**Open-table fiber laser cutting machine, 3000 x 1500 mm, 2 kW**

**Who needs it**
- Workshops of transport operators and utilities, and technical colleges. They buy by tender and cut many small batches of steel sheet.
- They load from a crane, a truck or by hand, so the table must be open to the room.

**Work**
- Sheets up to 3000 x 1500 mm, with up to 1500 kg on the table.
- Stock up to 100 mm high can stay on the table during cutting.
- Sheet rests no higher than 700 mm above the floor.
- 80 m/min along and across the sheet, with 1 g of acceleration.
- Positioning within 0.05 mm.
- Scrap comes out without dismantling the table.

**Site**
- Floor space 5.5 x 3.6 m, including the operator's place and electrical equipment. Room for loading, open doors and scrap removal is extra.
- Height up to 2.0 m; mass up to 4 t.
- Supply: 380 V, three phases and neutral, 32 A.
- The site provides an extraction hose of 200 mm bore, chilled water, oxygen and nitrogen.
- The air holds metal dust, and the cut throws slag and sparks.

**Safety**
- Laser machine safety to ISO 11553-1, in a controlled area with eyewear.
- Emergency stops to ISO 13850 at the operator's place and wherever else people load or service the machine.

**Making it**
- 300 machines a year.
- We are machine builders with a sheet-metal shop. One portal mill does all the long work, so it must need few settings. A run this size gets no press tools or permanent moulds.

# The design

**What has to move**

The first choice is whether the sheet or the head travels. A moving table needs twice the sheet's length, 6 m, and the floor allows 5.5 m. It would also need 1500 kg x 9.81 = 14.7 kN to reach 1 g with the load alone. So the sheet lies still and a gantry runs over it. I estimate 145 kg for the gantry, 40 kg for its carriage and 7 kg for the vertical slide with the head. That is 192 kg, or 1.9 kN at 1 g.

The bed must not walk under that force. About 3300 kg stands on its feet, so it needs a friction of 1.9 / (3.3 x 9.81) = 0.06. Full motor force, 6.6 kN, needs 0.2. A light frame would have to be bolted down, so I spend the mass allowance on the bed.

**Bed and table**

Two box girders, 228 wide and 370 high, carry the rails. Five box members join them. All are S235 plate, 20 mm in the girders' flanges and 12 mm elsewhere, laser-cut and welded. Welding warps the frame, so the rail and rack seats are bars with 6 mm of stock. After stress relief the portal mill faces and drills all of them in one clamping. Bolted-on, pre-machined rail beams would avoid milling the whole bed, but each machine would then need aligning by hand.

The slat tips stand at 595 mm. The 62 slats are 3 mm steel at 50 mm pitch, slotted into four lengthwise combs. An inner comb takes 460/1530 of the load, 4.4 kN over 3 m, or 1.47 N/mm. Between cross members it spans 945 mm, so the moment is 1.47 x 945² / 8 = 164 Nm. Below its slots the comb is 8 x 45 mm, which gives 61 MPa. The slots of the two outer combs have their play on one side and those of the inner two on the other, so the four combs pinch each slat, yet it lifts out by hand.

**Slag and fume**

The cross members divide the space below the table into three bays. Each has two hoppers with walls at 50 degrees, above a wheeled drawer. Drawers that left by the end would be over 3 m long. Sideways they are 1.68 m, and they roll out to the left. Loose 4 mm roofs protect the two members that lie under the beam, and are changed with the slats.

Drawing air through the whole table would spread the site's extraction over three bays. Instead each bay has a damper on a common 200 mm duct, and only the one under the head opens. A ridge hood sheds scrap past it.

**Driving 3 m at 80 m/min**

A ball screw fails here. With a 28 mm root and 3.5 m between bearings its speed limit against whirling is about 15.1 x 28 / 3500² x 10⁷ = 345 rpm. Even with a 40 mm lead it would have to turn at 2000 rpm. I use helical racks, with a 30-tooth pinion of 31.8 mm pitch radius on a 5:1 planetary reducer. The motor then advances 40 mm a turn.

The rails are 1740 mm apart. A drive on one side would leave the other to trail, so each side has its own. The worst case is the carriage at one end, where that side moves 72 + 45 = 117 kg and needs 1.15 kN at 1 g. A 7.2 Nm motor gives 7.2 x 5 / 0.0318 = 1.13 kN, or 1.1 kN after losses, continuously and 3.3 kN at peak. Across the beam, 47 kg needs 460 N, and the 2.4 Nm motor gives 360 N rated and 1090 N peak. Both axes therefore accelerate on peak torque, in bursts of 0.14 s.

Each reducer sits on a slotted plate that two screws push into mesh. This matters because the encoders are in the motors and see no play beyond them.

**Beam, seats and carriage**

A 200 x 100 x 6 steel tube would be stiff enough and weigh about the same as my beam. But it has no lands for rails and rack, so those would be welded on, relieved and milled. A 6063 extrusion has them in its section and needs only light cuts. Counting just its top and bottom skins, 207 mm wide, 12 and 8 mm thick and 104 mm apart, its second moment is 10.7 million mm⁴. The 47 kg in mid-span then bends it by 461 x 1740³ / (48 x 70,000 x 10.7 million) = 0.07 mm. The head's height sensor follows that.

The beam seats and the carriage join faces in several planes, so they are sand-cast in A356 and milled. Plates of 6061 carry the drives and the head. Size 30 rails guide the gantry, size 20 the carriage and size 15 the slide.

A ball screw of 10 mm lead moves the head through 200 mm. It would run back under the slide's weight, so its motor has a brake.

**Leading a fiber that must not bend tightly**

The delivery fiber allows no bend below 150 mm radius. That sets the chains along the bed and beam at R150; the vertical one has R175. The last arches up over the carriage and makes the machine's highest point. The fiber has a lane of its own in each chain, beside water, gas and cables.

The 2 kW source, the drives and the controls share a cabinet on braked castors at the right. Its cables cross the floor under a 46 mm high cover. Pleated bellows keep slag off rails and racks. One pump oils the guide blocks, the three pinions and the ball nut.

Most covers are 2 mm DC01, cut, folded and welded, which suits 300 a year without press tools. Guides, racks, reducers, motors, head, source, chains and bellows are bought.

**Building and reaching it**

The milled bed gets feet, drawers, dampers, rails and racks, then its covers and table. The beam is bolted to its seats and lowered onto the guide blocks. Drives, carriage, vertical unit and hood follow, then chains, the bed's bellows, console and cabinet. Later the vertical motor comes out through a lid in the hood's roof, and the carriage motor through a rear hatch. Gas valves and oil pump have lids at the rear.

**Check against the brief**

- Sheet 3000 x 1500: met. Travel is 3090 x 1590 between buffers and 3004 x 1504 between limit switches, and the sheet has 36 mm free on each side.
- 1500 kg: met, at 61 MPa in the combs under a full sheet. Plate 100 mm thick weighs on them with 3.5 N/mm, which gives 145 MPa; S235 yields at 235.
- Stock 100 mm high: met; the beam's underside is 118 mm above the slats.
- Table height: met, 595 of 700 mm.
- 80 m/min: met by calculation. The long axis turns its motors at 2000 rpm, which is their rated speed (1500 W / 7.2 Nm), so nothing is in reserve. The carriage's motor also does 2000, of about 3000.
- 1 g: met by calculation, on estimated masses. With the rotors' inertia the worst side needs 1.44 of 3.3 kN and the carriage 0.5 of 1.09. Continuous short moves need a heating test.
- 0.05 mm: to be tested. Each arcminute of play in a reducer is 0.009 mm at the rack, so five would use up nearly all of it. The pinion's teeth are also 0.2 mm thinner than the rack's gaps, which the mesh screws must take up. Before release the reducers need a limit of play, and the racks' pitch error a correction.
- Scrap: met, by drawers.
- Open table: missed at the rear; the parked head's cover still overhangs a full sheet by 56 mm, so for crane loading the gantry needs that much more travel.
- Floor: to be checked once the light barriers, the raised left stop and the fourth stop have their places. Without them the machine takes about 4.85 x 3.24 m with the console swung fully forward, which leaves the operator 0.65 m to stand in.
- Height: met, about 1.72 of 2.0 m with the head raised.
- Mass: met, 3500 of 4000 kg.
- Supply: met, about 20 of 32 A on the fullest phase (source 10, drive 9, controls 1).
- Extraction: the 200 mm spigot fits the hose. Capture is to be tested.
- Water and gases: hoses are drawn; their flow is to be worked out.
- Dust and slag: bellows cover the rails, filter mats the cabinet's fans; what passes them is to be tested.
- Emergency stops: on the console, the left side and the rear. The right side, where the cabinet is serviced, has none: place missed, until it gets a fourth. The left and rear ones sit only 440 mm above the floor, where ISO 13850 advises at least 600: height missed. The bed's sides end at 625, so a 68 mm box screwed flat to them would have its middle at 591 at most. Both must be raised to 600 mm or more, clear of the gantry's path; on the left that may add width, of which 0.36 m is free for it, the fourth stop and the light barriers together. The stop function is to be tested.
- ISO 11553-1: missed for want of light barriers; the rest is to be tested. The table is open, so safety depends on the controlled area. Eyewear doesn't stop a gantry, so light barriers must halt it and the beam when someone steps up to the table. Their distance has to be worked out from the stopping time, and may cost floor space.
- 300 a year: the processes suit it; the portal mill's hours are not yet planned.

Some weak spots stay open. The carriage's limit switch trips 43 mm before the buffer, and I estimate 41 mm to stop from full speed. The 2 mm left last 1.5 ms; the delay of switch and drive must be worked out, and the overrun lengthened to suit. At peak force the pinion's key carries 3300 x 31.8 / 11 = 9.5 kN on about 48 mm², or 200 MPa. Its life under reversing load must be worked out, or the pinion clamped. The nozzle can reach 5 mm below the slat tips, so that thin sheet is reached where the table lies low; only the height sensor keeps it off them, so the control needs a lower limit for each sheet too. The floor cover is a step that people must cross. That one can't stay: it must get a ramp along each side, the rear one hollow, because the mains lead and the chiller's hoses lie there. Nor can another: in motion the chain along the beam meets its trough, whose floor lies only 2 mm below it. I haven't traced the cause. The chain carries the fiber, so this must be cured before release.

The light barriers, the higher and the fourth stops and the ramps are not yet in the model that follows. Each of them protects people, so the machine can't be released until all of them are in.

design.py (build123d, millimetres) builds the pieces and their assembly, and ends with product, the parts list, where each made piece names the folder of its shop programs. Its other words: bodies: what moves as one, the first standing still; joins: how the copies of a body hold; joints: a tree, each at 0 in the pose drawn; stops: copies that meet at the end of a range; loops: pins that close a linkage; couples: gears, screws, belts and cables; cables: drawn only; order: each copy with the way it comes from, and how far; show: about six seconds of the product at work; slings: cloth or cord fast to two bodies; carries: the load of its use; yearly: how many are made in a year; spec: the ratings, loads, sizes and flows of such a product; drives: what moves each axis; tools: tool points with their payload. Part 1 of 6:

FILE: design.py
"""Open-table fiber laser cutting machine, 3000 x 1500, 2 kW."""

import functools
import math
from typing import NamedTuple

from build123d import *


UP, DOWN, RIGHT, LEFT, REAR, FRONT = (0, 0, 1), (0, 0, -1), (1, 0, 0), (-1, 0, 0), (0, 1, 0), (0, -1, 0)
BOTH = (1, -1)
HERE, TURNED = Location(), Rot(0, 0, 180)
SIDES = [HERE, TURNED]
CUT = Mode.SUBTRACT
FAR = 3000  # the open side of a cut
SHEET, BRACKET, PLATE, PLATE_R, LEAD_IN = 2, 3, 12, 4, 0.5

# Bed. Its origin lies on the floor, under its middle.
BED_HALF_L, BED_HALF_W, BED_TOP = 2275, 1040, 625
CORNER_W, CORNER_D, CORNER_LOW, CORNER_BEVEL = 230, 150, 70, (22, 70)
GIRDER_HALF_L, GIRDER_IN, GIRDER_OUT = BED_HALF_L - CORNER_D, BED_HALF_W - CORNER_W, BED_HALF_W - SHEET
GIRDER_LOW, GIRDER_TOP, FLANGE_T, WEB_IN = 130, 500, 20, 820
WEB_LOW, WEB_TOP = GIRDER_LOW + FLANGE_T, GIRDER_TOP - FLANGE_T
RIB_YS = [s * y for y in (500, 1500, GIRDER_HALF_L - 20) for s in BOTH]
FOOT_X, FOOT_YS, FOOT_THREAD, FOOT_TOP = 930, (-2000, -1100, 0, 1100, 2000), 20, 190  # between the drawers; screwed out by 20, a stud still fills its nut
CROSS_W, CROSS_TOP, CROSS_END, BAY = 160, 470, 2025, 1105
CROSS_YS = [-CROSS_END + k * BAY for k in range(4)] + [CROSS_END]
BAY_YS, BAY_HALF = [y + BAY / 2 for y in CROSS_YS[:3]], (BAY - CROSS_W) / 2
DUCT_D, DUCT_T, DUCT_Z, INLET_W, INLET_L = 200, 4, 272, 60, 600  # lies under the ridge between the hoppers, and takes a 200 exhaust hose
DAMPER_W, DAMPER_L, DAMPER_TOP, BLADE_Z, DAMPER_OPEN = 80, 780, 148, 134, 90  # heights from the duct's axis
RIDGE_TOP, RIDGE_HALF_W, RIDGE_HALF_L, GABLE_Y = 504, 100, 430, 335
SHIELD_RISE, SHIELD_EAVE, SHIELD_PLAY = 50, 16, 2
HOPPER_H, HOPPER_RUN, HOPPER_LEDGE, HOPPER_T, SEAM_GAP = 310, 257, 18, 4, 0.3  # walls at 50 degrees
HOPPER_BASE = (WEB_IN / 2 - HOPPER_RUN, BAY_HALF - HOPPER_RUN)
RUNNER_LOW, RUNNER_LIP, RUNNER_XS, RUNNER_FLARE, RUNNER_PLAY = 15, 44, (-935, 860), (100, 14), 1
DRAWER_END, DRAWER_HALF_W, DRAWER_LOW, DRAWER_FRONT, DRAWER_GAP = 640, 240, 38, 228, 1.5  # its floor clears the lips when two wheels are on the ground
WHEEL_D, WHEEL_W, AXLE_D, AXLE_XS, AXLE_END = 80, 20, 12, (-780, 600), 10
HANDLE, HANDLE_PITCH, HANDLE_H = Pos(-GIRDER_OUT - SHEET, 0, 200) * Rot(0, -90, 0), 160, 45
PANEL_Y, PANEL_HALF_W, PANEL_LOW, PANEL_SEAM, CAP_TOP = 2220, GIRDER_IN - 2.5, 87, 503, 620
FRONT_CAP_D, REAR_CAP_D, DECK_FRONT, COVER_FOOT = 195, 365, 1295, 25
BEARER_Y, BEARER = PANEL_Y - REAR_CAP_D - 15, (80, 40, 6)
SKIRT_DIP, SKIRT_LOW, SKIRT_END_LOW = 585, 235, 157
TROUGH_YS, TROUGH_OUT, TROUGH_LOW = (-1950, -30, 1930), 1152, 234  # in two lengths, for the brake
TAB_W, TAB_LEG, TAB_HOLE = 60, 34, 22
SKIRT_FIX_YS = range(-1800, 1801, 900)

# Slat table
TABLE_Y, TABLE_HALF_L, TABLE_HALF_W = -365, 1630, 806
SIDE_TUBE, END_TUBE = (40, 100, 4), (60, 100, 4)
SLATS, SLAT_PITCH, SLAT_T, SLAT_H, SLAT_TIP, SLAT_TEETH, TOOTH_PITCH, TOOTH_H = 62, 50, 3, 80, 595, 51, 30, 20
SLAT_YS = [(k - (SLATS - 1) / 2) * SLAT_PITCH for k in range(SLATS)]
COMB_XS, COMB_T, COMB_H, COMB_PLAY, TABLE_FIX_X = (-690, -230, 230, 690), 8, 90, 0.8, 600
TABLE_HOLE, TABLE_ACCESS, TABLE_WASHER = 14, 24, (10.5, 20, 2)
TABLE = Pos(0, TABLE_Y, CROSS_TOP)


class Guide(NamedTuple):
    """A profile rail and its ball block, to the sizes of ISO 12090-1."""
    size: int
    length: float
    rail: tuple  # width, height, waist
    holes: tuple  # pitch, thread, counterbore depth
    height: float
    gap: float
    block: tuple  # width, length, length of the steel body
    taps: tuple  # pitch along, pitch across, depth


Y_GUIDE = Guide(30, 3520, (28, 26, 20.5), (80, 8, 12), 45, 6, (60, 97.4, 70), (40, 40, 10))
X_GUIDE = Guide(20, 1800, (20, 17.5, 14.5), (60, 5, 8.5), 30, 4.6, (44, 77.5, 50.5), (36, 32, 6))
Z_GUIDE = Guide(15, 370, (15, 15, 11), (60, 4, 5.3), 28, 4.3, (34, 61.4, 39.4), (26, 26, 5))


class Servo(NamedTuple):
    """An AC servo with a square flange, and the height of its reducer."""
    square: float
    length: float
    flange: float
    pilot: float
    circle: float
    thread: int
    shaft: tuple
    reducer: float


Y_SERVO = Servo(130, 137, 12, 110, 145, 8, (22, 55), 112)
X_SERVO = Servo(80, 110, 8, 70, 90, 6, (19, 35), 100)
Z_SERVO = Servo(60, 112, 7, 50, 70, 5, (14, 30), 0)

# Rack drive. Its origin is the middle of the reducer's flange; the rack lies toward -x.
MODULE, PINION_TEETH, RACK_PITCH, RATIO, BACKLASH = 2, 30, 20 / 3, 5, 0.2  # 200 mm a turn of the pinion
PITCH_R = PINION_TEETH * RACK_PITCH / (2 * math.pi)
HELIX = math.acos(math.pi * MODULE / RACK_PITCH)
PRESSURE = math.atan(math.tan(math.radians(20)) / math.cos(HELIX))
RACK_L, RACK_H, RACK_LOW, RACK_HOLE_X = 1640, 24, -66, -13
PINION_LOW, PINION_W, PINION_TOP, OUTPUT_D, KEY, KEY_Z = -65, 22, -36, 22, (6, 25), -50  # DIN 6885 key
REDUCER_SQUARE, REDUCER_PILOT, REDUCER_CIRCLE = 90, 80, 100
DRIVE_HALF_L, DRIVE_HALF_W, DRIVE_TONGUE, DRIVE_EAR, DECK_REACH, PINION_WAY = 50, 85, 58, 2, 115, 76
JACK_X, JACK_L = DECK_REACH - PITCH_R, 55

# Gantry. Its origin lies under the middle of the beam, level with the seats of the Y rails.
Y_RAIL_X, Y_RAIL_Z, Y_MIDDLE, Y_RACK_X, WORK_AREA = 870, 520, -75, 945, (1500, 3000)
# An axis meets its buffer so far past its working range, and its switch so far before that.
# From 1333 mm/s the drives stop Y in 33 and X in 41; unbraked, Y puts 19 kN on a stop and 11 kN on each of its front screws.
OVERRUN, TRIP = 45, 43
X_STROKE, Y_STROKE = (size + 2 * OVERRUN for size in WORK_AREA)
GANTRY_Y = 35
GANTRY = Pos(0, GANTRY_Y, Y_RAIL_Z)
Y_RANGE = [Y_MIDDLE - GANTRY_Y - s * Y_STROKE / 2 for s in BOTH]
RAIL_SEAT_X, SHOULDER_H, RACK_SEAT_X, BED_STOCK = (841, 901), 24, (917, 942), 6  # the stock covers what welding warps
SEAT_HALF_L, SEAT_IN, SEAT_OUT, SEAT_PARTING, Y_DRIVE_Z, Y_BLOCK_Y = 190, 792, Y_RACK_X + DECK_REACH, 70, 102, 135
SEAT_DECK, DRAFT, CAST_STOCK, CAST_R = Y_DRIVE_Z + DRIVE_EAR, 1.5, 3, 4
BEAM_HALF_L, BEAM_HALF_W, BEAM_LOW, BEAM_TOP, BEAM_WALL, BEAM_WEB, BEAM_STOCK = 904, 105, 195, 310, 8, 6, 2
FACE_RAIL_Z, TOP_RAIL_Y, X_RACK_Y, X_DRIVE_Z, X_BLOCK_X, X_STOP_Y = 245, -70, 103, 389, 56, 47
Y_STOP, X_STOP, STRIKER = (80, 80, 86), (50, 55, 44), (40, 40, 312)  # width, length, height; the carriage's striker: its low end
Y_STOP_X = 876  # the closed folds of the bellows pass inside it
BUFFER, Y_BUFFER, X_BUFFER_D, X_BUFFER_Z = 30, (60, 22), 40, 23
SWITCH_D, SWITCH_NOSE, SWITCH_TAIL, SWITCH_GAP, SWITCH_HS = 12, 35, 14, 2, (35, 20)
END_IN, END_OUT, END_LOW, END_STEP, END_TOP, END_TOE, END_REAR, END_R = 978, 1125, 90, 197, 395, 786, 120, 20
END_HEM = SKIRT_DIP + 4 - Y_RAIL_Z  # over the skirt and outside it the cover leaves no gap for a finger
FOLD, FABRIC, Y_FOLDS, X_FOLDS = 18, 0.6, 110, 52
STIFFENER_T, STIFFENED, TRACK_T = 1, 5, 4  # a stiffener in every fifth fold
Y_BELLOWS = (GIRDER_IN, 1034, 30, 88)  # inner side, outer side, hem, top
X_BELLOWS = (-161, 128, 200, 375, 300)  # front, rear, hem, top, rear hem
STIFFENER_FORK, STIFFENER_FOOT_YS = (3.5, 5, 0.5), (114, 138)  # the fork's prongs: width, length, play
RAIL_NOSE = (8, 3)  # on the ends of the X rails: length, depth
X_TROUGH_XS, X_TROUGH_REAR, X_TROUGH_FLOOR = (-980, 120, 1160), 380, 265  # in two lengths, for the brake

# Carriage and Z unit, from the gantry's origin
CARRIAGE_HALF_W, CARRIAGE_FRONT, CARRIAGE_LOW, CARRIAGE_TOP, CHANNEL_HALF_W = 98, -175, 220, 592, 30.02  # the channel locates the screw's supports
Z_SHOULDER, SLIDE_RIB = 2.5, 2
Z_RAIL_X, Z_BLOCK_ZS, SCREW_Y, SCREW_D, SCREW_LEAD, SCREW_ZS = 52, (435, 535), -182, 16, 10, (247, 520)
SUPPORT_W, SUPPORT_H, SUPPORT_AXIS, FIXED_L, FLOATING_L, RING_H = 60, 43, 25, 25, 20, 8  # BK12 and BF12
THRUST_BEARING, TAIL_BEARING, COLLAR_H = (12, 28, 16, 2), (10, 26, 8, 1), 4.5  # a pair of 7001 and a 6000: bore, diameter, width, rows
THRUST_Z, TAIL_Z = SCREW_ZS[1] + COLLAR_H, SCREW_ZS[0] - (FLOATING_L + TAIL_BEARING[2]) / 2
NUT_Z, NUT_L, NUT_D, NUT_FLANGE, NUT_CIRCLE, NUT_BLOCK_HALF_W, COUPLING_ZS = 445, 47, 28, 10, 38, 28, (556, 571, 591)
SLIDE_BACK, SLIDE_HALF_W, SLIDE_ZS, MOTOR_PLATE_T = CARRIAGE_FRONT - Z_GUIDE.height, 73, (335, 565), 10
HEAD_OFFSET, NOZZLE_Z, HEAD_TOP, SOCKET_L, SOCKET_D, PLUG_IN, PLUG_L, LENS_Z, FOCUS = 75.5, 250, 275, 62, 16, 55, 110, 200, 12
Z_STROKE, Z_DIP, Z_TRIPS = 200, 5, (1.5, 5)  # on its lower ring the nozzle is so far below the slats' tips; each switch trips so far before its ring
Z_RANGE = [SLAT_TIP - Z_DIP - Y_RAIL_Z - NOZZLE_Z + stroke for stroke in (0, Z_STROKE)]
SLIDE_FRONT, Z_SWITCH_X = SLIDE_BACK - PLATE, 80
Z_SWITCH_ZS = (Z_BLOCK_ZS[0] - Z_GUIDE.block[2] / 2 + Z_RANGE[0] + Z_TRIPS[0], Z_BLOCK_ZS[1] + Z_GUIDE.block[2] / 2 + Z_RANGE[1] - Z_TRIPS[1])
HOOD_FRONT, HOOD_NOTCH, HOOD_REAR, HOOD_LOW, HOOD_TOP, HOOD_R = -220, -172, 262, 377, 718, 100
LID_YS, LID_ZS = (-138, 102), (432, 640)
HATCH_TOP, HOOD_WAY_TOP, ROOF_LID, GUARD_LOW, GUARD_REAR = 562, 610, (-72, 72, -215, -95), 306, 200
COVER_FRONT, COVER_BEVEL, COVER_TOP, WINDOW_HALF_W, WINDOW_ZS = -348, 25, 700, 44, (298, 472)
OILER, OILER_NIPPLE, OILER_XS, OIL_LINE_D, OIL_WAY_D = (60, 16, 20), 8, (-16, -8, 0, 8, 16), 2.5, 7  # a metering distributor
WATER_HOSE_D, WATER_TAIL_D, UNION_D, UNION_L = 8, 6, 13, 36  # 8 x 6 as far as the hood, 6 x 4 from there to the fiber's plug and the head
WATER_XS, UNION_Y, OVER_MOTOR_Z, LAYER = (-30, -18), 115, 658, 11  # the bundle in the hood, and the pitch of its layers


class Chain(NamedTuple):
    """An energy chain. It starts at the origin of its place, runs along y and bends up and back."""
    pitch: float
    height: float
    radius: float
    links: int
    end: float  # y of the last pin, as drawn
    way: int  # how the axis moves that pin
    place: Location
    bodies: tuple
    divider: float  # two stand so far from the middle; the fiber has a lane to itself


CHAIN_HALF_W, CHAIN_CHEEK, CHAIN_PAD, OUTER_LANE = 47, 4, 2, 33.5
CHAIN_SWING = 31
FIBER_R = 150  # the least bend of a 2 kW delivery fiber with the beam on
ARCH_R = 175
Y_CHAIN = Chain(80, 44, FIBER_R, 27, -105, -1, Pos(1097, 100, 261) * TURNED, ("bed", "gantry"), 27)
X_CHAIN = Chain(52, 36, FIBER_R, 26, 0, -1, GANTRY * Pos(-125, 325, 285) * Rot(0, 0, 90), ("gantry", "carriage"), 27)
Z_CHAIN = Chain(52, 36, ARCH_R, 21, -36, 1, GANTRY * Pos(0, SLIDE_FRONT - HEAD_OFFSET + 2 * ARCH_R, HOOD_TOP + 20) * Rot(90, 0, 0), ("carriage", "slide"), 6.5)
CHAINS = {"Y": Y_CHAIN, "X": X_CHAIN, "Z": Z_CHAIN}
FLOOR_DUCT_YS, FLOOR_DUCT_END, FLOOR_DUCT_H, RISER_Y = (-805, -525), 1540, 46, 500  # from the cabinet to the trough

# Console. Its origin lies on the floor, under the arm's pivot.
CONSOLE_X, CONSOLE_Y, ARM_Z, ARM_REACH, ARM_TUBE, POST_TOP, SWING = 1222, -1995, 195, 253, (50, 50, 3), 830, [-30, 45]
CONSOLE = Pos(CONSOLE_X, CONSOLE_Y, 0)
STUB_TUBE, CLEVIS_BACK, CLEVIS_T, KNUCKLE_H, PIVOT_D, PIVOT_WASHER, KNUCKLE_NOSE, SWING_R = (80, 80, 5), -50, 6, 60, 12, 2.5, 43, 30
CLEVIS_HALF_H = KNUCKLE_H / 2 + PIVOT_WASHER + CLEVIS_T
DISC_SPRING, DISC_FITTED = (12.2, 25, 1.5), 1.7  # DIN 2093 A 25, 2.05 high when free: 2500 N
TRAY_SIZE, TRAY_H, TRAY_Y, TRAY_TOP, TRAY_TUBE = (445, 245, 25), 14, -250, 628, (50, 25, 2)
TRAY_RIB = (30, 10)
SCREEN_SIZE, SCREEN_D, SCREEN_LEAN, SCREEN_FOOT, MOUNT_T = (300, 510, 25), 42, 19, (-130, 668), 4
SCREEN = Pos(ARM_REACH, *SCREEN_FOOT) * Rot(90 - SCREEN_LEAN, 0, 0) * Pos(0, SCREEN_SIZE[1] / 2, 0)
STOP_BUTTON = Pos(SCREEN_SIZE[0] / 2, -208, -27) * Rot(0, 90, 0)

# Cabinet. Its origin lies on the floor, under its middle.
CABINET = Pos(1802, -1262, 0)
CAB_HALF_W, CAB_HALF_D, CAB_LOW, CAB_TOP, CAB_R = 257, 406, 75, 1075, 30
CROWN_HALF_W, CROWN_LOW, CROWN_TOP, CROWN_FRONT, CROWN_RS = 225, 967, 1165, -CAB_HALF_D - 15, (60, 80)
FACE_LOW, DOOR_HALF_W, DOOR_ZS, DOOR_GAP = 223, 345, (150, 1035), 2
GASKET_W, GASKET_T, DOOR_X = 9, 4, CAB_HALF_W + 2.8  # the shut door squeezes its gasket by 30%
LOCK_Y, LOCK_ZS, HINGE_ZS, HINGE_D, HINGE_FLAG, BUTTON_XS, BUTTON_Z = -308, (326, 788), (280, 900), 10, 14, (96, 150), 1016
LAMP = Pos(CROWN_HALF_W, -372, 1122) * Rot(0, 90, 0)
PANEL_X, PANEL_HALF_L, PANEL_ZS = -230, 330, (380, 1015)
PANEL = Plane.YZ.offset(PANEL_X).location
CASTOR_X, CASTOR_Y, CASTOR_BEARER = 225, 360, (2 * CAB_HALF_W - 4, 70, 8)
CASTOR_H = CAB_LOW - CASTOR_BEARER[2]
CASTORS = [Pos(sx * CASTOR_X, sy * CASTOR_Y, CASTOR_H) for sx in BOTH for sy in BOTH]
FAN_T, FANS = 25, [Pos(s * 100, CAB_HALF_D - SHEET, 520) * Rot(90, 0, 0) for s in BOTH]  # they blow in below the drives
GRILLE, MAT_T = (125, 12), 8
MAIN_SWITCH, MAIN_SWITCH_D = Pos(126, CAB_HALF_D, 930) * Rot(-90, 0, 0), 22
ENTRY = Pos(0, CAB_HALF_D, 252) * Rot(-90, 0, 0)
ENTRY_HOLES = [(23 * (k // 3 - 5.5), 24 * (k % 3 - 1)) for k in range(36)]
SOURCE_PORTS = {"fiber": 1, "interlock": 7, "command": 10, "mains": 16, "water in": 22, "water out": 25}  # each lies in line with that hole
SOURCE = (440, 600, 177)  # 19 inch case, 4U
BOARD_SIZE, BOARD_T, BOARD_STAND, POLE = (240, 100), 1.6, 8, 5.08
BOARD_HOLES = [(x, s * 44) for x in (-114, 0, 114) for s in BOTH]
BOARD = Pos(-178, 475, BOARD_STAND)
BOARD_INPUTS = [((k - 5.5) * 17.5, 32) for k in range(12)]  # eight limits, gas pressure, water flow, stop, start
BOARD_PLUGS = {"supply": (-98, -32), "fans": (-80, -32), "valves": (-52, -32), "dampers": (-22, -32), "lamp": (18, -32), "pressure": (52, -32), "laser": (86, -32), "computer": (10, 3)}
# On the panel: width, height, depth, and where each stands
DEVICES = {
    "Y drive": ((70, 160, 180), [(-250, 697), (-160, 697)]),
    "X drive": ((55, 160, 170), [(-75, 697)]),
    "Z drive": ((45, 160, 150), [(0, 697)]),
    "Computer": ((200, 160, 70), [(175, 697)]),
    "Power supply": ((85, 125, 125), [(160, 475)]),
    "Mains filter": ((50, 85, 40), [(240, 475)]),
    "Height controller": ((150, 100, 45), [(30, 475)]),
}
DIN_AT, DIN_L, WIRE_DUCT_ZS, WIRE_DUCT_L = (0, 900), 560, (575, 810, 990), 580  # EN 60715 rail, 35 x 7.5
DIN_DEVICES = {"Main breaker": (72, [235]), "Source breaker": (54, [168]), "Drive breaker": (72, [101]), "Control breaker": (18, [52]), "Contactor": (45, [16, -33]),
               "Safety relay": (45, [-82]), "Fuse row": (50, [-134]), "Terminal row": (100, [-215])}

# Metric threads: pitch, clearance hole, counterbore
THREADS = {3: (0.5, 3.4, 6.5), 4: (0.7, 4.5, 8), 5: (0.8, 5.5, 9.5), 6: (1, 6.6, 11), 8: (1.25, 9, 14), 10: (1.5, 11, 18), 12: (1.75, 13.5, 20), 20: (2.5, 22, 33)}
CAP, BUTTON, HEX = "ISO4762", "ISO7380", "ISO4017"
HEADS = {  # diameter, height, across flats
    CAP: {3: (5.5, 3, 2.5), 4: (7, 4, 3), 5: (8.5, 5, 4), 6: (10, 6, 5), 8: (13, 8, 6), 10: (16, 10, 8), 12: (18, 12, 10)},
    BUTTON: {3: (5.7, 1.65, 2), 4: (7.6, 2.2, 2.5), 5: (9.5, 2.75, 3), 6: (10.5, 3.3, 4)},
    HEX: {8: (11.6, 5.3, 13)},
}
NUTS = {4: (7, 3.2), 5: (8, 4.7), 6: (10, 5.2), 8: (13, 6.8), 12: (18, 10.8), 20: (30, 18)}  # across flats, height
CLINCH_NUTS = {3: (4.2, 6.3, 1.5), 4: (5.4, 7.9, 2), 6: (8.7, 11, 4)}  # shank, body, height
CLINCH_HOLES = [shank for shank, *_ in CLINCH_NUTS.values()]
DOWEL_D, WASHER_T = 8, 1.6
SHOW_DISC, SHOW_STEP = (-250, -1200, 350), 20


class Screws(NamedTuple):
    """A set of screws: what they clamp is grip thick, and each spot is where a head bears."""
    kind: str
    d: int
    length: int
    grip: float
    spots: list


def spots(way, points):
    return [Plane(origin=p, z_dir=way).location for p in points]


def within(places, inner):
    return [place * spot for place in places for spot in inner]


def corners(across, along, z):
    return [(sx * across / 2, sy * along / 2, z) for sx in BOTH for sy in BOTH]


def bolt_circle(d, z):
    return corners(d / math.sqrt(2), d / math.sqrt(2), z)


def row(count, pitch):
    return [(k - (count - 1) / 2) * pitch for k in range(count)]


def rail_screws(guide, length):
    pitch, d, sink = guide.holes
    grip = guide.rail[1] - sink
    return Screws(CAP, d, length, grip, spots(UP, [(x, 0, grip) for x in row((guide.length - 20) // pitch + 1, pitch)]))


def block_screws(guide, length, grip):
    return Screws(CAP, guide.holes[1], length, grip, spots(UP, corners(*guide.taps[:2], guide.height + grip)))


def motor_screws(servo, length):
    return Screws(CAP, servo.thread, length, servo.flange, spots(UP, bolt_circle(servo.circle, servo.flange)))


def hub_screws(servo):
    return Screws(CAP, 6, 20, 7.75, spots(RIGHT, [(7, 17, servo.reducer - 16)]))


def chain_screws(chain):
    return Screws(BUTTON, 4, 8, BRACKET, spots(DOWN, [(s * 20, chain.pitch / 2, -chain.height / 2 - CHAIN_PAD - BRACKET) for s in BOTH]))


@functools.cache
def chain_pins(chain, travel=0):
    """The pins (y, z) of a chain, with its axis so far from where it is drawn."""
    arc = math.pi * chain.radius

    def along(s, bend):
        a = min(max(s - bend, 0), arc) / chain.radius
        return min(s, bend) + chain.radius * math.sin(a) - max(s - bend - arc, 0), chain.radius * (1 - math.cos(a))

    end = chain.end + chain.way * travel
    bend = (chain.links * chain.pitch - arc + end) / 2
    for _ in range(4):
        s, pins = 0, [(0, 0)]
        for _ in range(chain.links):
            for _ in range(6):
                s += chain.pitch - math.dist(along(s, bend), pins[-1])
            pins.append(along(s, bend))
        bend += (end - pins[-1][0]) / 2
    return pins


def chain_angles(chain, travel=0):
    pins = chain_pins(chain, travel)
    return [math.degrees(math.atan2(abs(b[1] - a[1]), b[0] - a[0])) for a, b in zip(pins, pins[1:])]


def chain_links(chain):
    return [chain.place * Pos(0, *pin) * Rot(angle, 0, 0) for pin, angle in zip(chain_pins(chain), chain_angles(chain))]


# Where units stand on their links
Y_TRACKS = within([Pos(0, Y_MIDDLE, 0)], SIDES)
Y_RAIL = Pos(Y_RAIL_X, 0, Y_RAIL_Z) * Rot(0, 0, 90)
RAIL_SEATS = [Pos(0, s * Y_GUIDE.length / 4, 0) for s in BOTH]
Y_RACKS = [Pos(Y_RACK_X, s * RACK_L / 2, Y_RAIL_Z + Y_DRIVE_Z + RACK_LOW) for s in BOTH]
Y_STOPS = within(within([Pos(Y_STOP_X, 0, GIRDER_TOP)], SIDES), [Pos(0, Y_STROKE / 2 + SEAT_HALF_L + BUFFER, 0)])
Y_BLOCKS = [Pos(Y_RAIL_X, s * Y_BLOCK_Y, 0) * Rot(0, 0, 90) for s in BOTH]
Y_DRIVE = Pos(Y_RACK_X + PITCH_R, 0, Y_DRIVE_Z)
X_RAILS = [Pos(0, TOP_RAIL_Y, BEAM_TOP), Pos(0, -BEAM_HALF_W, FACE_RAIL_Z) * Rot(90, 0, 0)]
X_BLOCKS = within(X_RAILS, [Pos(s * X_BLOCK_X, 0, 0) for s in BOTH])
X_RACK = Pos(0, X_RACK_Y, X_DRIVE_Z + RACK_LOW) * Rot(0, 0, 90)
X_DRIVE = Pos(0, X_RACK_Y + PITCH_R, X_DRIVE_Z) * Rot(0, 0, 90)
X_STOPS = [Pos(s * (X_STROKE / 2 + STRIKER[0] / 2 + BUFFER), X_STOP_Y, BEAM_TOP - 3) * Rot(0, 0, -90 * s) for s in BOTH]
# The limit switches look at the steel flanks of the guide blocks, which pass them by.
Y_ANGLES = [Pos(Y_RAIL_X + Y_GUIDE.block[0] / 2 + SWITCH_GAP + SWITCH_NOSE, s * (Y_STROKE / 2 + Y_BLOCK_Y + Y_GUIDE.block[2] / 2 - TRIP), GIRDER_TOP) * Rot(0, 0, 90) for s in BOTH]
X_ANGLES = [Pos(s * (X_STROKE / 2 + X_BLOCK_X + X_GUIDE.block[2] / 2 - TRIP), TOP_RAIL_Y + X_GUIDE.block[0] / 2 + SWITCH_GAP + SWITCH_NOSE, BEAM_TOP - 3) * TURNED for s in BOTH]
Z_RAILS = [Plane((s * Z_RAIL_X, CARRIAGE_FRONT, (CARRIAGE_LOW + CARRIAGE_TOP) / 2), UP, FRONT).location for s in BOTH]
Z_BLOCKS = [Plane((s * Z_RAIL_X, CARRIAGE_FRONT, z), UP, FRONT).location for s in BOTH for z in Z_BLOCK_ZS]
Z_SWITCHES = [Plane((Z_SWITCH_X, CARRIAGE_FRONT, z), UP, FRONT).location for z in Z_SWITCH_ZS]
Z_MOTOR = Pos(0, SCREW_Y, CARRIAGE_TOP + MOTOR_PLATE_T) * Rot(0, 0, 90)
HEAD = Pos(0, SLIDE_FRONT - HEAD_OFFSET, NOZZLE_Z)
Y_OILERS, X_OILER, Z_OILER = [Pos(s * 958, 166, SEAT_DECK) for s in BOTH], Pos(35, 60, X_DRIVE_Z + DRIVE_EAR), Pos(0, SLIDE_FRONT, 526) * Rot(90, 0, 0)
Y_OIL_WAY, X_OIL_WAYS = (950, 115), [(-24, TOP_RAIL_Y), (-24, -120), (24, TOP_RAIL_Y), (24, -120), (24, 192)]
WATER_UNIONS = spots(FRONT, [(x, UNION_Y, OVER_MOTOR_Z + v) for x, v in zip(WATER_XS, row(2, LAYER))])  # feed, return
CORNERS = within(within([Pos(BED_HALF_W - CORNER_W / 2, 0, 0)], SIDES), [Pos(0, GIRDER_HALF_L, 0)])
CORNER_TABS = [Pos(0, 0, GIRDER_TOP), Pos(0, 0, GIRDER_LOW) * Rot(0, 180, 0)]
SKIRT_TABS = [Pos(GIRDER_OUT, y, GIRDER_TOP) * Rot(0, 0, -90) for y in SKIRT_FIX_YS]
END_TABS = [Pos(s * (END_IN + 32), END_REAR + SHEET, SEAT_DECK) * TURNED for s in BOTH]
OVER = Rot(0, 180, 0)
AXLES = spots(REAR, [(x, 0, RUNNER_LOW + BRACKET + WHEEL_D / 2) for x in AXLE_XS])
BUSH_D, CORNER_WAY_ZS = 22, (100, 560)  # cable ways
CORNER_WAYS = spots(FRONT, [(s * (BED_HALF_W - CORNER_W / 2 - Y_RAIL_X), 0, z) for s in BOTH for z in CORNER_WAY_ZS])
ARM_WAYS = [Pos(75, 0, ARM_Z - ARM_TUBE[1] / 2) * OVER, Pos(ARM_REACH, 8, POST_TOP + MOUNT_T)]
SERVICE_WAY = Pos(480, 135, 117.5) * Rot(-math.degrees(math.atan2(WEB_LOW - SHEET - PANEL_LOW, 100)), 0, 0) * OVER
CABLE_WAYS = {  # cable ways with an edge guard: width, length, sheet, and place on the piece
    "Service guard": (180, 56, SHEET, SERVICE_WAY),
    "Riser guard": (86, 70, BRACKET, Pos(Y_CHAIN.place.position.X, RISER_Y - 13, TROUGH_LOW + BRACKET)),
    "Trough guard": (140, 206, BRACKET, Pos(1075, 263, X_TROUGH_FLOOR)),
    "End guard": (60, 482, SHEET, Pos(1080, -SHEET / 2, SEAT_DECK) * Rot(90, 0, 0)),  # open below, so that the cover lifts off its cables
    "Hood guard": (160, 2 * (HOOD_WAY_TOP - HATCH_TOP + 19), SHEET, Pos(0, HOOD_REAR - SHEET, HATCH_TOP - 19) * Rot(90, 0, 0)),  # open to the hatch
    "Screen guard": (40, 80, SHEET, Pos(95, -60, SHEET - SCREEN_D)),
}
CHAIN_ENDS = {axis: [chain_links(c)[0], chain_links(c)[-1] * (HERE if axis == "Y" else OVER)] for axis, c in CHAINS.items()}
OPEN_WAYS = ("End guard", "Hood guard")
ON_GANTRY = {axis: within([GANTRY.inverse()], ends) for axis, ends in CHAIN_ENDS.items()}

# Screws and dowels
Y_RAIL_SCREWS, X_RAIL_SCREWS, Z_RAIL_SCREWS = rail_screws(Y_GUIDE, 25), rail_screws(X_GUIDE, 20), rail_screws(Z_GUIDE, 20)
Y_BLOCK_SCREWS, X_BLOCK_SCREWS, Z_BLOCK_SCREWS = block_screws(Y_GUIDE, 20, 12), block_screws(X_GUIDE, 16, 10.6), block_screws(Z_GUIDE, 12, 7.6)
Y_MOTOR_SCREWS, X_MOTOR_SCREWS, Z_MOTOR_SCREWS = motor_screws(Y_SERVO, 25), motor_screws(X_SERVO, 20), motor_screws(Z_SERVO, 16)
Y_HUB_SCREWS, X_HUB_SCREWS = hub_screws(Y_SERVO), hub_screws(X_SERVO)
RACK_SCREWS = Screws(CAP, 6, 30, 17, spots(UP, [(RACK_HOLE_X, y, 17) for y in row(13, 125)]))
RACK_DOWELS = [Pos(RACK_HOLE_X, y, -12) for y in row(2, 1375)]
REDUCER_SCREWS = Screws(CAP, 6, 16, 5.5, spots(DOWN, bolt_circle(REDUCER_CIRCLE, -5.5)))
PINION_SCREWS = Screws(CAP, 8, 16, 3.5, spots(DOWN, [(0, 0, PINION_LOW - 3)]))
DRIVE_SCREWS = Screws(CAP, 8, 25, PLATE - DRIVE_EAR + WASHER_T, spots(UP, corners(70, 144, PLATE + WASHER_T)))
JACK_PLATE_SCREWS = Screws(CAP, 8, 25, PLATE, spots(RIGHT, [(JACK_X + PLATE, s * 40, -22) for s in BOTH]))
JACK_SCREWS = Screws(HEX, 8, JACK_L, DRIVE_HALF_L + JACK_L - JACK_X - PLATE, spots(RIGHT, [(DRIVE_HALF_L + JACK_L, s * 70, 7) for s in BOTH]))
Y_STOP_SCREWS = Screws(CAP, 10, 90, Y_STOP[2] - 14, within([Pos(0, Y_STOP[1] / 2)], spots(UP, corners(52, 52, Y_STOP[2] - 14))))
X_STOP_SCREWS = Screws(CAP, 8, 45, X_STOP[2] - 11, within([Pos(0, X_STOP[1] / 2)], spots(UP, corners(29, 33, X_STOP[2] - 11))))
BUFFER_SCREWS = Screws(CAP, 6, 80, Y_STOP[1] - 7, spots(REAR, [(s * 9, Y_STOP[1] - 7, Y_STOP[2] - Y_BUFFER[1] / 2) for s in BOTH]))
X_BUFFER = Pos(0, 0, X_BUFFER_Z) * Rot(90, 0, 0)
ANGLE_SCREWS = Screws(BUTTON, 5, 12, BRACKET, spots(UP, [(s * 20, -20, BRACKET) for s in BOTH]))
BEAM_SCREWS = Screws(CAP, 10, 35, 17, spots(DOWN, [(x, s * 55, BEAM_LOW - 17) for x in (830, 870) for s in BOTH]))
BEAM_DOWELS = [Pos(850, s * 55, BEAM_LOW - 10) for s in BOTH]
X_TROUGH_SCREWS = Screws(BUTTON, 5, 12, BRACKET, spots(REAR, [(x, BEAM_HALF_W + BRACKET, 284) for x in row(6, 330)]))
FIXED_SUPPORT_SCREWS = Screws(CAP, 5, 45, 35, spots(FRONT, [(s * 23, SCREW_Y - 10, SCREW_ZS[1] + z) for s in BOTH for z in (6, 19)]))
FLOATING_SUPPORT_SCREWS = Screws(CAP, 5, 45, 35, spots(FRONT, [(s * 23, SCREW_Y - 10, SCREW_ZS[0] - 10) for s in BOTH]))
BALL_NUT_SCREWS = Screws(CAP, 5, 20, NUT_FLANGE, within([Pos(0, SCREW_Y, 0)], spots(DOWN, bolt_circle(NUT_CIRCLE, NUT_Z - NUT_FLANGE))))
NUT_BLOCK_SCREWS = Screws(CAP, 5, 16, 6, spots(FRONT, [(s * 21, SLIDE_BACK - 6, NUT_Z + z) for s in BOTH for z in (23, 39)]))
MOTOR_PLATE_SCREWS = Screws(CAP, 6, 20, MOTOR_PLATE_T, spots(UP, [(s * x, -158, CARRIAGE_TOP + MOTOR_PLATE_T) for s in BOTH for x in (44, 74)]))
PLATE_DOWELS = [Pos(s * 59, -158, CARRIAGE_TOP - 10) for s in BOTH]
HEAD_DOWELS = spots(FRONT, [(s * 45, SLIDE_BACK, NOZZLE_Z + 101 - DOWEL_D / 2) for s in BOTH])  # the head's lower lugs stand on them
Z_SWITCH_SCREWS = Screws(CAP, 3, 20, 14, spots(UP, [(s * 8, -3, 14) for s in BOTH]))  # away from the sensing face
OILER_SCREWS = Screws(CAP, 4, 30, OILER[2], spots(UP, [(s * 24, 0, OILER[2]) for s in BOTH]))
HEAD_SCREWS = Screws(CAP, 6, 16, 6, spots(FRONT, [(s * 50, HEAD_OFFSET - 6, z) for s in BOTH for z in (111, 188)]))
Z_BRACKET_SCREWS = Screws(CAP, 5, 12, BRACKET, spots(FRONT, [(s * 24, SLIDE_FRONT - BRACKET, SLIDE_ZS[1] - 8) for s in BOTH]))
Y_BRACKET_SCREWS = Screws(CAP, 6, 16, BRACKET, spots(RIGHT, [(SEAT_OUT + BRACKET, y, 90) for y in (112, 148)]))
HOOD_SCREWS = Screws(BUTTON, 5, 10, SHEET, [spot for s in BOTH for spot in spots((s, 0, 0), [(s * (CARRIAGE_HALF_W + SHEET), *p) for p in ((-158, 410), (-158, 550), (195, 384))])])
LID_SCREWS = Screws(BUTTON, 3, 6, SHEET, [spot for s in BOTH for spot in spots((s, 0, 0), [(s * (CARRIAGE_HALF_W + 2 * SHEET), y, z) for y in (LID_YS[0] + 10, LID_YS[1] - 10) for z in (LID_ZS[0] + 10, LID_ZS[1] - 10)])])
HATCH_SCREWS = Screws(BUTTON, 3, 6, SHEET, spots(REAR, [(s * 89, HOOD_REAR + SHEET, z) for s in BOTH for z in (HOOD_LOW + 12, HATCH_TOP - 12)]))
ROOF_SCREWS = Screws(BUTTON, 3, 6, SHEET, spots(UP, [(s * (ROOF_LID[1] - 10), y, HOOD_TOP + SHEET) for s in BOTH for y in (ROOF_LID[2] + 12, ROOF_LID[3] - 12)]))
GUARD_SCREWS = Screws(BUTTON, 5, 10, SHEET, [spot for s in BOTH for spot in spots((s, 0, 0), [(s * (CARRIAGE_HALF_W + SHEET), y, 368) for y in (145, 180)])])
HEAD_COVER_SCREWS = Screws(BUTTON, 4, 8, SHEET, [spot for s in BOTH for spot in spots((s, 0, 0), [(s * (CARRIAGE_HALF_W + SHEET), -200, z) for z in (300, 660)])])
Y_CHAIN_SCREWS, X_CHAIN_SCREWS, Z_CHAIN_SCREWS = map(chain_screws, CHAINS.values())
TAB_SCREWS = Screws(BUTTON, 6, 12, BRACKET, spots(UP, [(s * 15, -TAB_HOLE, BRACKET) for s in BOTH]))
SKIRT_SCREWS = Screws(BUTTON, 6, 12, SHEET, spots(RIGHT, [(BED_HALF_W, y, 268) for y in SKIRT_FIX_YS]))
TROUGH_SCREWS = Screws(BUTTON, 6, 12, SHEET + BRACKET, within([Pos(BRACKET, 0, 0)], SKIRT_SCREWS.spots))
COVER_XS = row(3, 700)
PANEL_TOP_SCREWS = Screws(BUTTON, 6, 12, SHEET, spots(UP, [(x, 55, CROSS_TOP + SHEET) for x in COVER_XS]))
PANEL_LOW_SCREWS = Screws(BUTTON, 6, 12, SHEET, spots(DOWN, [(x, 55, WEB_LOW - SHEET) for x in COVER_XS]))
CAP_SCREWS = Screws(BUTTON, 6, 12, SHEET, spots(UP, [(x, -15, CROSS_TOP + SHEET) for x in COVER_XS]))
CAP_FEET = [TURNED * Pos(0, PANEL_Y - FRONT_CAP_D, 0), Pos(0, PANEL_Y - REAR_CAP_D, 0), Pos(0, DECK_FRONT, 0)]
TABLE_SCREWS = Screws(CAP, 10, 20, END_TUBE[2] + TABLE_WASHER[2], spots(UP, [(s * TABLE_FIX_X, 0, END_TUBE[2] + TABLE_WASHER[2]) for s in BOTH]))
DAMPER_SCREWS = Screws(CAP, 5, 16, 11, spots(UP, [(0, s * (DAMPER_L / 2 - 20), DUCT_D / 2 + 11) for s in BOTH]))
TABLE_ENDS = within(SIDES, [Pos(0, TABLE_HALF_L - END_TUBE[0] / 2, 0)])
SERVICE_SCREWS = Screws(CAP, 6, 16, 5, spots(UP, [(s * 70, 0, 5) for s in BOTH]))
SERVICES = [Pos(x, -CROSS_W / 2, 330) * Rot(90, 0, 0) for x in (-410, 330, -590)]  # gas valves, oil pump (far from the oxygen), water block
SERVICE_LID, SERVICE_LID_SIZE = Pos(435, PANEL_Y - CROSS_END, 325) * Rot(-90, 0, 0), (630, 320)
SERVICE_LID_SCREWS = Screws(BUTTON, 4, 8, SHEET, spots(UP, corners(*[size - 20 for size in SERVICE_LID_SIZE], SHEET)))
PUMP_LID, PUMP_LID_SIZE = Pos(-330, PANEL_Y - CROSS_END, 325) * Rot(-90, 0, 0), (260, 320)
PUMP_LID_SCREWS = Screws(BUTTON, 4, 8, SHEET, spots(UP, corners(*[size - 20 for size in PUMP_LID_SIZE], SHEET)))
STOP_BOX, SIDE_STOP, REAR_STOP = (68, 50), Plane((BED_HALF_W, -185, 440), REAR, RIGHT).location, Plane((-650, PANEL_Y - CROSS_END, 440), LEFT, REAR).location
STOP_BOX_SCREWS = Screws(CAP, 4, 12, 4, spots(UP, [(s * 26, s * 26, 4) for s in BOTH]))
FLOOR_DUCT_SCREWS = Screws(BUTTON, 6, 12, BRACKET, spots(RIGHT, [(GIRDER_OUT + BRACKET, y, WEB_LOW + 25) for y in (-600, -200, 200)]))
LUG_T, LUG_BARREL = 1, (0, -18, 2.8)
EARTH_SCREWS = Screws(CAP, 5, 10, 2 * LUG_T, spots(UP, [(0, 0, 2 * LUG_T)]))
BED_EARTH, PANEL_EARTH = Pos(-700, -CROSS_W / 2, 330) * Rot(90, 0, 0), PANEL * Pos(283, 500) * TURNED
DOOR_EARTH = Pos(DOOR_X - SHEET - 13, 0, 500) * Rot(-90, 0, 0)
CLEVIS_SCREWS = Screws(CAP, 8, 20, CLEVIS_T, spots(RIGHT, [(CLEVIS_BACK + CLEVIS_T, y, ARM_Z + z) for y, z, _ in corners(36, 34, 0)]))
SWING_SCREWS = Screws(CAP, 8, 12, 0, spots(DOWN, [(SWING_R, 0, ARM_Z - KNUCKLE_H / 2)]))
PIVOT_SCREWS = Screws(CAP, PIVOT_D, 100, 2 * CLEVIS_HALF_H, spots(UP, [(0, 0, ARM_Z + CLEVIS_HALF_H)]))
SCREEN_SCREWS = Screws(CAP, 4, 12, SHEET + MOUNT_T, spots(DOWN, corners(75, 75, -SCREEN_D - MOUNT_T)))  # VESA 75
CASTOR_SCREWS = Screws(BUTTON, 6, 8, SHEET, spots(DOWN, corners(46, 46, -SHEET)))
SOURCE_SCREWS = Screws(BUTTON, 6, 12, SHEET, spots(DOWN, corners(360, 500, CAB_LOW)))
FAN_SCREWS = Screws(CAP, 4, 45, GRILLE[1] + SHEET + FAN_T, spots(DOWN, corners(105, 105, -SHEET - GRILLE[1])))
MOUNTING_SCREWS = Screws(BUTTON, 6, 12, SHEET, spots(LEFT, [(-CAB_HALF_W, s * (PANEL_HALF_L - 11), z) for s in BOTH for z in (PANEL_ZS[0] + 40, PANEL_ZS[1] - 40)]))
ENTRY_SCREWS = Screws(BUTTON, 4, 16, 12, spots(UP, corners(310, 76, 12)))
DEVICE_SCREWS = Screws(BUTTON, 4, 8, 3, spots(UP, [(x, y + s * (size[1] / 2 + 6), 3) for size, places in DEVICES.values() for x, y in places for s in BOTH]))
DIN_SCREWS = Screws(BUTTON, 4, 6, 1, spots(UP, [(DIN_AT[0] + x, DIN_AT[1], 1) for x in row(3, 260)]))
WIRE_DUCT_SCREWS = Screws(BUTTON, 4, 6, 2, spots(UP, [(x, 0, 2) for x in row(2, 500)]))
BOARD_SCREWS = Screws(BUTTON, 3, 6, BOARD_T, spots(UP, [(*p, BOARD_T) for p in BOARD_HOLES]))


# Features. Each adds to, or cuts from, the piece that is being built.

def block(x0, x1, y0, y1, z0, z1, mode=Mode.ADD):
    with Locations(((x0 + x1) / 2, (y0 + y1) / 2, (z0 + z1) / 2)):
        Box(abs(x1 - x0), abs(y1 - y0), abs(z1 - z0), mode=mode)


def rounds(d, z0, z1, places=(HERE,), mode=Mode.ADD):
    with Locations(*within(places, [Pos(0, 0, (z0 + z1) / 2)])):
        Cylinder(d / 2, abs(z1 - z0), mode=mode)


def outline(points):
    """A sketch through points; a third number rounds that corner."""
    with BuildSketch() as sketch:
        area = sum(a[0] * b[1] - b[0] * a[1] for a, b in zip(points, [*points[1:], points[0]]))
        Polygon(*[p[:2] for p in points[::1 if area > 0 else -1]], align=None)
        for radius in sorted({p[2] for p in points if len(p) > 2 and p[2]}):
            fillet([v for v in sketch.vertices() if any(p[2:] == (radius,) and math.dist(p[:2], (v.X, v.Y)) < 1e-4 for p in points)], radius)
    return sketch.sketch


def oblong(x0, x1, y0, y1, r=0):
    return [(x0, y0, r), (x1, y0, r), (x1, y1, r), (x0, y1, r)]


def centred(w, h, r=0):
    return oblong(-w / 2, w / 2, -h / 2, h / 2, r)


def hexagon(across_flats):
    return [(across_flats / math.sqrt(3) * math.cos(k * math.pi / 3), across_flats / math.sqrt(3) * math.sin(k * math.pi / 3)) for k in range(6)]


def prism(axis, points, a, b, mode=Mode.ADD, places=(HERE,), taper=0):
    """An outline, extruded from a to b along "X" (points y, z), "Y" (x, z) or "Z" (x, y)."""
    plane, way = {"X": (Plane.YZ.offset(a), RIGHT), "Y": (Plane.XZ.offset(-a), REAR), "Z": (Plane.XY.offset(a), UP)}[axis]
    with BuildPart(mode=Mode.PRIVATE) as feature:
        extrude(plane * outline(points), (b - a) * plane.z_dir.dot(Vector(way)), taper=taper)
    add([place * feature.part for place in places], mode=mode)


def turned(points, mode=Mode.ADD, places=(HERE,)):
    """A half section (radius, z), revolved."""
    with BuildPart(mode=Mode.PRIVATE) as feature:
        revolve(Plane.XZ * outline(points), Axis.Z)
    add([place * feature.part for place in places], mode=mode)


def folded(axis, points, a, b, t=SHEET, places=(HERE,)):
    """Sheet folded along points, with the metal on their left. A third number is a rolled corner's outer radius."""
    ways = [(Vector(*q[:2]) - Vector(*p[:2])).normalized() for p, q in zip(points, points[1:])]
    near, far = [], []
    for p, u, v in zip(points, [ways[0], *ways], [*ways, ways[-1]]):
        shift = Vector(-u.Y - v.Y, u.X + v.X) * (t / (1 + u.dot(v)))
        outer, turn = p[2] if len(p) > 2 else t * (2 if t < 6 else 2.25), u.cross(v).Z
        radii = (0, 0) if abs(turn) < 1e-6 else (outer, outer - t) if turn > 0 else (outer - t, outer)
        near.append((*p[:2], radii[0]))
        far.append((p[0] + shift.X, p[1] + shift.Y, radii[1]))
    prism(axis, near + far[::-1], a, b, places=places)


def tube(axis, size, a, b, places=(HERE,)):
    w, h, wall = size
    prism(axis, centred(w, h, 2 * wall), a, b, places=places)
    prism(axis, centred(w - 2 * wall, h - 2 * wall, wall), a, b, CUT, places)


def rim(size, z0, z1, gap=0.4):
    """A strip, rolled round an oblong, with its seam in the middle of one end."""
    w, h, r = size
    folded("Z", [(gap / 2, -h / 2), (w / 2, -h / 2, r), (w / 2, h / 2, r), (-w / 2, h / 2, r), (-w / 2, -h / 2, r), (-gap / 2, -h / 2)], z0, z1)


def pilot_bore(d, depth, place):
    turned([(0, -depth), (d / 2, -depth), (d / 2, -LEAD_IN), (d / 2 + LEAD_IN, 0), (0, 0)], CUT, [place])


def hollow_edges(part):
    """The edges where two faces meet in a sharp inside corner."""
    def is_hollow(edge):
        a, b = (face.normal_at(edge @ 0.5) for face in part.faces() if edge in face.edges())
        return a.get_angle(b) > 60 and part.is_inside(edge @ 0.5 + (a - b) * 0.1)

    return [edge for edge in part.edges() if is_hollow(edge)]


def clear(screws, places=(HERE,), sink=0):
    """Clearance holes, and counterbores that reach sink above the heads' seats."""
    _, hole, counterbore = THREADS[screws.d]
    rounds(hole, -screws.grip, 0, within(places, screws.spots), CUT)
    if sink:
        rounds(counterbore, 0, sink, within(places, screws.spots), CUT)


def clinch(screws, places=(HERE,)):
    """Holes for clinch nuts."""
    rounds(CLINCH_NUTS[screws.d][0], -screws.grip - SHEET, -screws.grip, within(places, screws.spots), CUT)


def cable_way(guard):
    w, h, t, place = CABLE_WAYS[guard]
    prism("Z", centred(w, h, 10), -t, 0, CUT, [place])


def tap(screws, places=(HERE,), through=0):
    """Threads through a wall so thick, or blind, with the tap drill's hole below them."""
    pitch = THREADS[screws.d][0]
    end = screws.grip + through if through else screws.length + math.ceil(1.6 * pitch)
    rounds(screws.d, -end, -screws.grip, within(places, screws.spots), CUT)
    if not through:
        rounds(round(screws.d - pitch + 0.01, 1), -end - 2 * pitch, -end, within(places, screws.spots), CUT)


# The bed: two box girders and five box members, welded from plate.

def make_girder_sole():
    with BuildPart() as part:
        block(GIRDER_IN, GIRDER_OUT, -GIRDER_HALF_L, GIRDER_HALF_L, GIRDER_LOW, WEB_LOW)
        rounds(THREADS[FOOT_THREAD][1], GIRDER_LOW, WEB_LOW, [Pos(FOOT_X, y) for y in FOOT_YS], CUT)
        tap(TAB_SCREWS, within(CORNERS, CORNER_TABS[1:]))
    return part.part


def make_girder_top(side=1):
    with BuildPart() as part:
        block(GIRDER_IN, GIRDER_OUT, -GIRDER_HALF_L, GIRDER_HALF_L, WEB_TOP, GIRDER_TOP)
        tap(TAB_SCREWS, within(CORNERS, CORNER_TABS[:1]) + SKIRT_TABS)
        tap(Y_STOP_SCREWS, within([Pos(0, side * Y_MIDDLE, 0)], Y_STOPS), FLANGE_T)
        tap(ANGLE_SCREWS, within([Pos(0, side * Y_MIDDLE, 0)], Y_ANGLES))
    return part.part


def make_left_girder_top():
    return make_girder_top(-1)


def make_inner_web():
    with BuildPart() as part:
        block(WEB_IN, WEB_IN + PLATE, -GIRDER_HALF_L, GIRDER_HALF_L, WEB_LOW, WEB_TOP)
        rounds(16, 0, PLATE, spots(RIGHT, [(WEB_IN, y, 200) for y in (-1800, -1150, 0, 1150, 1800)]), CUT)  # vents the cells
    return part.part


def make_outer_web():
    with BuildPart() as part:
        block(GIRDER_OUT - PLATE, GIRDER_OUT, -GIRDER_HALF_L, GIRDER_HALF_L, WEB_LOW, WEB_TOP)
        tap(SKIRT_SCREWS, through=PLATE)
        # Tapped for the left side's stop box and the right side's floor duct, so that one web serves both
        tap(STOP_BOX_SCREWS, [SIDE_STOP], SHEET + PLATE)
        tap(FLOOR_DUCT_SCREWS, through=PLATE)
    return part.part


def make_girder_rib():
    with BuildPart() as part:
        prism("Y", oblong(WEB_IN + PLATE, GIRDER_OUT - PLATE, WEB_LOW, WEB_TOP, 15), -PLATE / 2, PLATE / 2)
    return part.part


def make_front_web():
    with BuildPart() as part:
        block(-WEB_IN, WEB_IN, -CROSS_W / 2, PLATE - CROSS_W / 2, WEB_LOW + PLATE, CROSS_TOP - PLATE)
    return part.part


def make_cross_web():
    with BuildPart() as part:
        add(make_front_web())
        rounds(DUCT_D - 2 * DUCT_T, 0, CROSS_W, spots(FRONT, [(0, 0, DUCT_Z)]), CUT)
    return part.part


def make_service_web():
    with BuildPart() as part:
        add(make_cross_web())
        tap(SERVICE_SCREWS, SERVICES, PLATE)
        tap(EARTH_SCREWS, [BED_EARTH], PLATE)
    return part.part

def make_cross_flange(z=WEB_LOW):
    with BuildPart() as part:
        block(-WEB_IN, WEB_IN, -CROSS_W / 2, CROSS_W / 2, z, z + PLATE)
    return part.part


def make_end_sole():
    with BuildPart() as part:
        add(make_cross_flange())
        tap(PANEL_LOW_SCREWS, through=PLATE)
    return part.part


def tapped_flange(y):
    """The top flange of the member at y, tapped for the covers and the table that stand on it."""
    shift = [Pos(0, -y, 0)]
    with BuildPart() as part:
        add(make_cross_flange(CROSS_TOP - PLATE))
        tap(PANEL_TOP_SCREWS, within(shift, within(SIDES, [Pos(0, CROSS_END, 0)])), PLATE)
        tap(CAP_SCREWS, within(shift, CAP_FEET), PLATE)
        tap(TABLE_SCREWS, within(shift, within([TABLE], TABLE_ENDS)), PLATE)
    return part.part


def make_front_flange():
    return tapped_flange(CROSS_YS[0])


def make_table_flange():
    return tapped_flange(CROSS_YS[3])


def make_rear_flange():
    return tapped_flange(CROSS_YS[4])


def pipe(y0, y1):
    with BuildPart() as part:
        rounds(DUCT_D, y0, y1, [Rot(-90, 0, 0)])
        rounds(DUCT_D - 2 * DUCT_T, y0, y1, [Rot(-90, 0, 0)], CUT)
    return part.part


def make_duct():
    with BuildPart() as part:
        add(pipe(-BAY_HALF, BAY_HALF))
        prism("Y", [(0, 0), *[(s * INLET_W, math.sqrt(DUCT_D ** 2 - INLET_W ** 2)) for s in BOTH]], -INLET_L / 2, INLET_L / 2, CUT)
        tap(DAMPER_SCREWS, through=2 * DUCT_T)
    return part.part


def make_damper():
    """A saddle on the duct, with the actuator in one end. Only the bay under the head is open."""
    with BuildPart() as part:
        block(-DAMPER_W / 2, DAMPER_W / 2, -DAMPER_L / 2, DAMPER_L / 2, DUCT_D / 4, DAMPER_TOP)
        rounds(DUCT_D, -FAR, FAR, [Rot(-90, 0, 0)], CUT)
        prism("Z", centred(INLET_W, INLET_L), 0, DAMPER_TOP, CUT)
        rounds(8.1, -INLET_L / 2 - 20, INLET_L / 2 + 20, spots(REAR, [(0, 0, BLADE_Z)]), CUT)
        clear(DAMPER_SCREWS._replace(grip=DAMPER_SCREWS.length), sink=DAMPER_TOP)
    return part.part


def make_damper_blade():
    with BuildPart() as part:
        prism("Z", centred(INLET_W - 1, INLET_L - 0.6), BLADE_Z - 0.75, BLADE_Z + 0.75)
        rounds(8, -INLET_L / 2 - 19.8, INLET_L / 2 + 19.8, spots(REAR, [(0, 0, BLADE_Z)]))
    return part.part


def make_ridge_hood():
    """Sheds scrap past the damper into the hoppers; the fume passes under its eaves. It lifts out."""
    eave = RIDGE_TOP - RIDGE_HALF_W
    with BuildPart() as part:
        folded("Y", [(-RIDGE_HALF_W, eave), (0, RIDGE_TOP), (RIDGE_HALF_W, eave)], -RIDGE_HALF_L, RIDGE_HALF_L, HOPPER_T)
    return part.part


def make_ridge_gable():
    """Two of them carry the ridge hood, astride the damper."""
    x, seat = DAMPER_W / 2 + 1, DUCT_Z + DAMPER_TOP
    half = [(x, seat), (x, seat - 10), (RIDGE_TOP - seat + 10, seat - 10, 2)]
    with BuildPart() as part:
        prism("Y", [*half, (0, RIDGE_TOP, 2 * HOPPER_T), *[(-p[0], *p[1:]) for p in half[::-1]]], GABLE_Y, GABLE_Y + HOPPER_T)
    return part.part


def shield(x0, x1):
    """A loose roof on a cross member, between two combs or between an outer comb and the table's side. It takes the spent beam and the slag, and is changed with the slats."""
    eave, drop = CROSS_W / 2 + SHIELD_EAVE, SHIELD_EAVE * SHIELD_RISE / (CROSS_W / 2)
    with BuildPart() as part:
        folded("X", [(-eave, -drop), (0, SHIELD_RISE), (eave, -drop)], x0 + SHIELD_PLAY, x1 - SHIELD_PLAY, HOPPER_T)
    return part.part


def make_cross_shield():
    return shield(COMB_T / 2, COMB_XS[1] - COMB_XS[0] - COMB_T / 2)


def make_side_shield():
    return shield(COMB_XS[-1] + COMB_T / 2, TABLE_HALF_W - SIDE_TUBE[0])


def hopper_outlet(places=(HERE,)):
    prism("Z", centred(*[2 * (half - HOPPER_LEDGE) for half in HOPPER_BASE], 10), -FAR, FAR, CUT, places)


def make_rear_duct():
    return pipe(CROSS_YS[3] + CROSS_W / 2, CROSS_END - CROSS_W / 2)


def make_spigot():
    return pipe(CROSS_END + CROSS_W / 2, BED_HALF_L)


def make_hopper():
    """The walls meet at their inner edges, and the four corners are welded from outside."""
    slope, run, land = math.atan2(HOPPER_H, HOPPER_RUN), math.hypot(HOPPER_H, HOPPER_RUN), 5
    with BuildPart() as part:
        for turn in range(0, 360, 90):
            (low, half), side = HOPPER_BASE[::-1 if turn % 180 else 1], Rot(0, 0, turn)
            narrow, wide = (half + s * math.cos(slope) - HOPPER_T * math.sin(slope) - SEAM_GAP for s in (land, run))
            folded("Y", [(0, 0), (low, 0), (low + land * math.cos(slope), land * math.sin(slope))], land - half, half - land, HOPPER_T, [side])
            prism("Z", [(land, -narrow), (run, -wide), (run, wide), (land, narrow)], 0, HOPPER_T, places=[side * Pos(low, 0, 0) * Rot(0, -math.degrees(slope), 0)])
        hopper_outlet()
        eave = run - (DAMPER_W / 2 + SEAM_GAP) / math.cos(slope)
        prism("Z", oblong(eave, run, -DAMPER_L / 2 - SEAM_GAP, DAMPER_L / 2 + SEAM_GAP), 0, HOPPER_T, CUT, [TURNED * Pos(HOPPER_BASE[0], 0, 0) * Rot(0, -math.degrees(slope), 0)])  # round the damper
    return part.part


def make_runner():
    """Roofs a drawer, so that the hoppers draw little air from the room. The wheels run on its lips; its mouth has ramps and flared sides."""
    y, (x0, x1), (run, flare) = DRAWER_HALF_W + WHEEL_W + AXLE_END + RUNNER_PLAY + BRACKET, RUNNER_XS, RUNNER_FLARE
    half = [(y - RUNNER_LIP, RUNNER_LOW), (y, RUNNER_LOW), (y, GIRDER_LOW)]
    with BuildPart() as part:
        folded("X", half + [(-across, z) for across, z in half[::-1]], x0 + 15, x1, BRACKET)
        for s in BOTH:
            folded("Z", [(x0 + 15, s * y), (x0, s * y), (x0 - run, s * (y + flare))][::s], RUNNER_LOW + 10, GIRDER_LOW - 10, BRACKET)
            folded("Y", [(x0 - run, RUNNER_LOW - flare), (x0, RUNNER_LOW), (x0 + 15, RUNNER_LOW)], s * (y - RUNNER_LIP), s * (y - 7), BRACKET)
        hopper_outlet([Pos(s * WEB_IN / 2, 0) for s in BOTH])
    return part.part
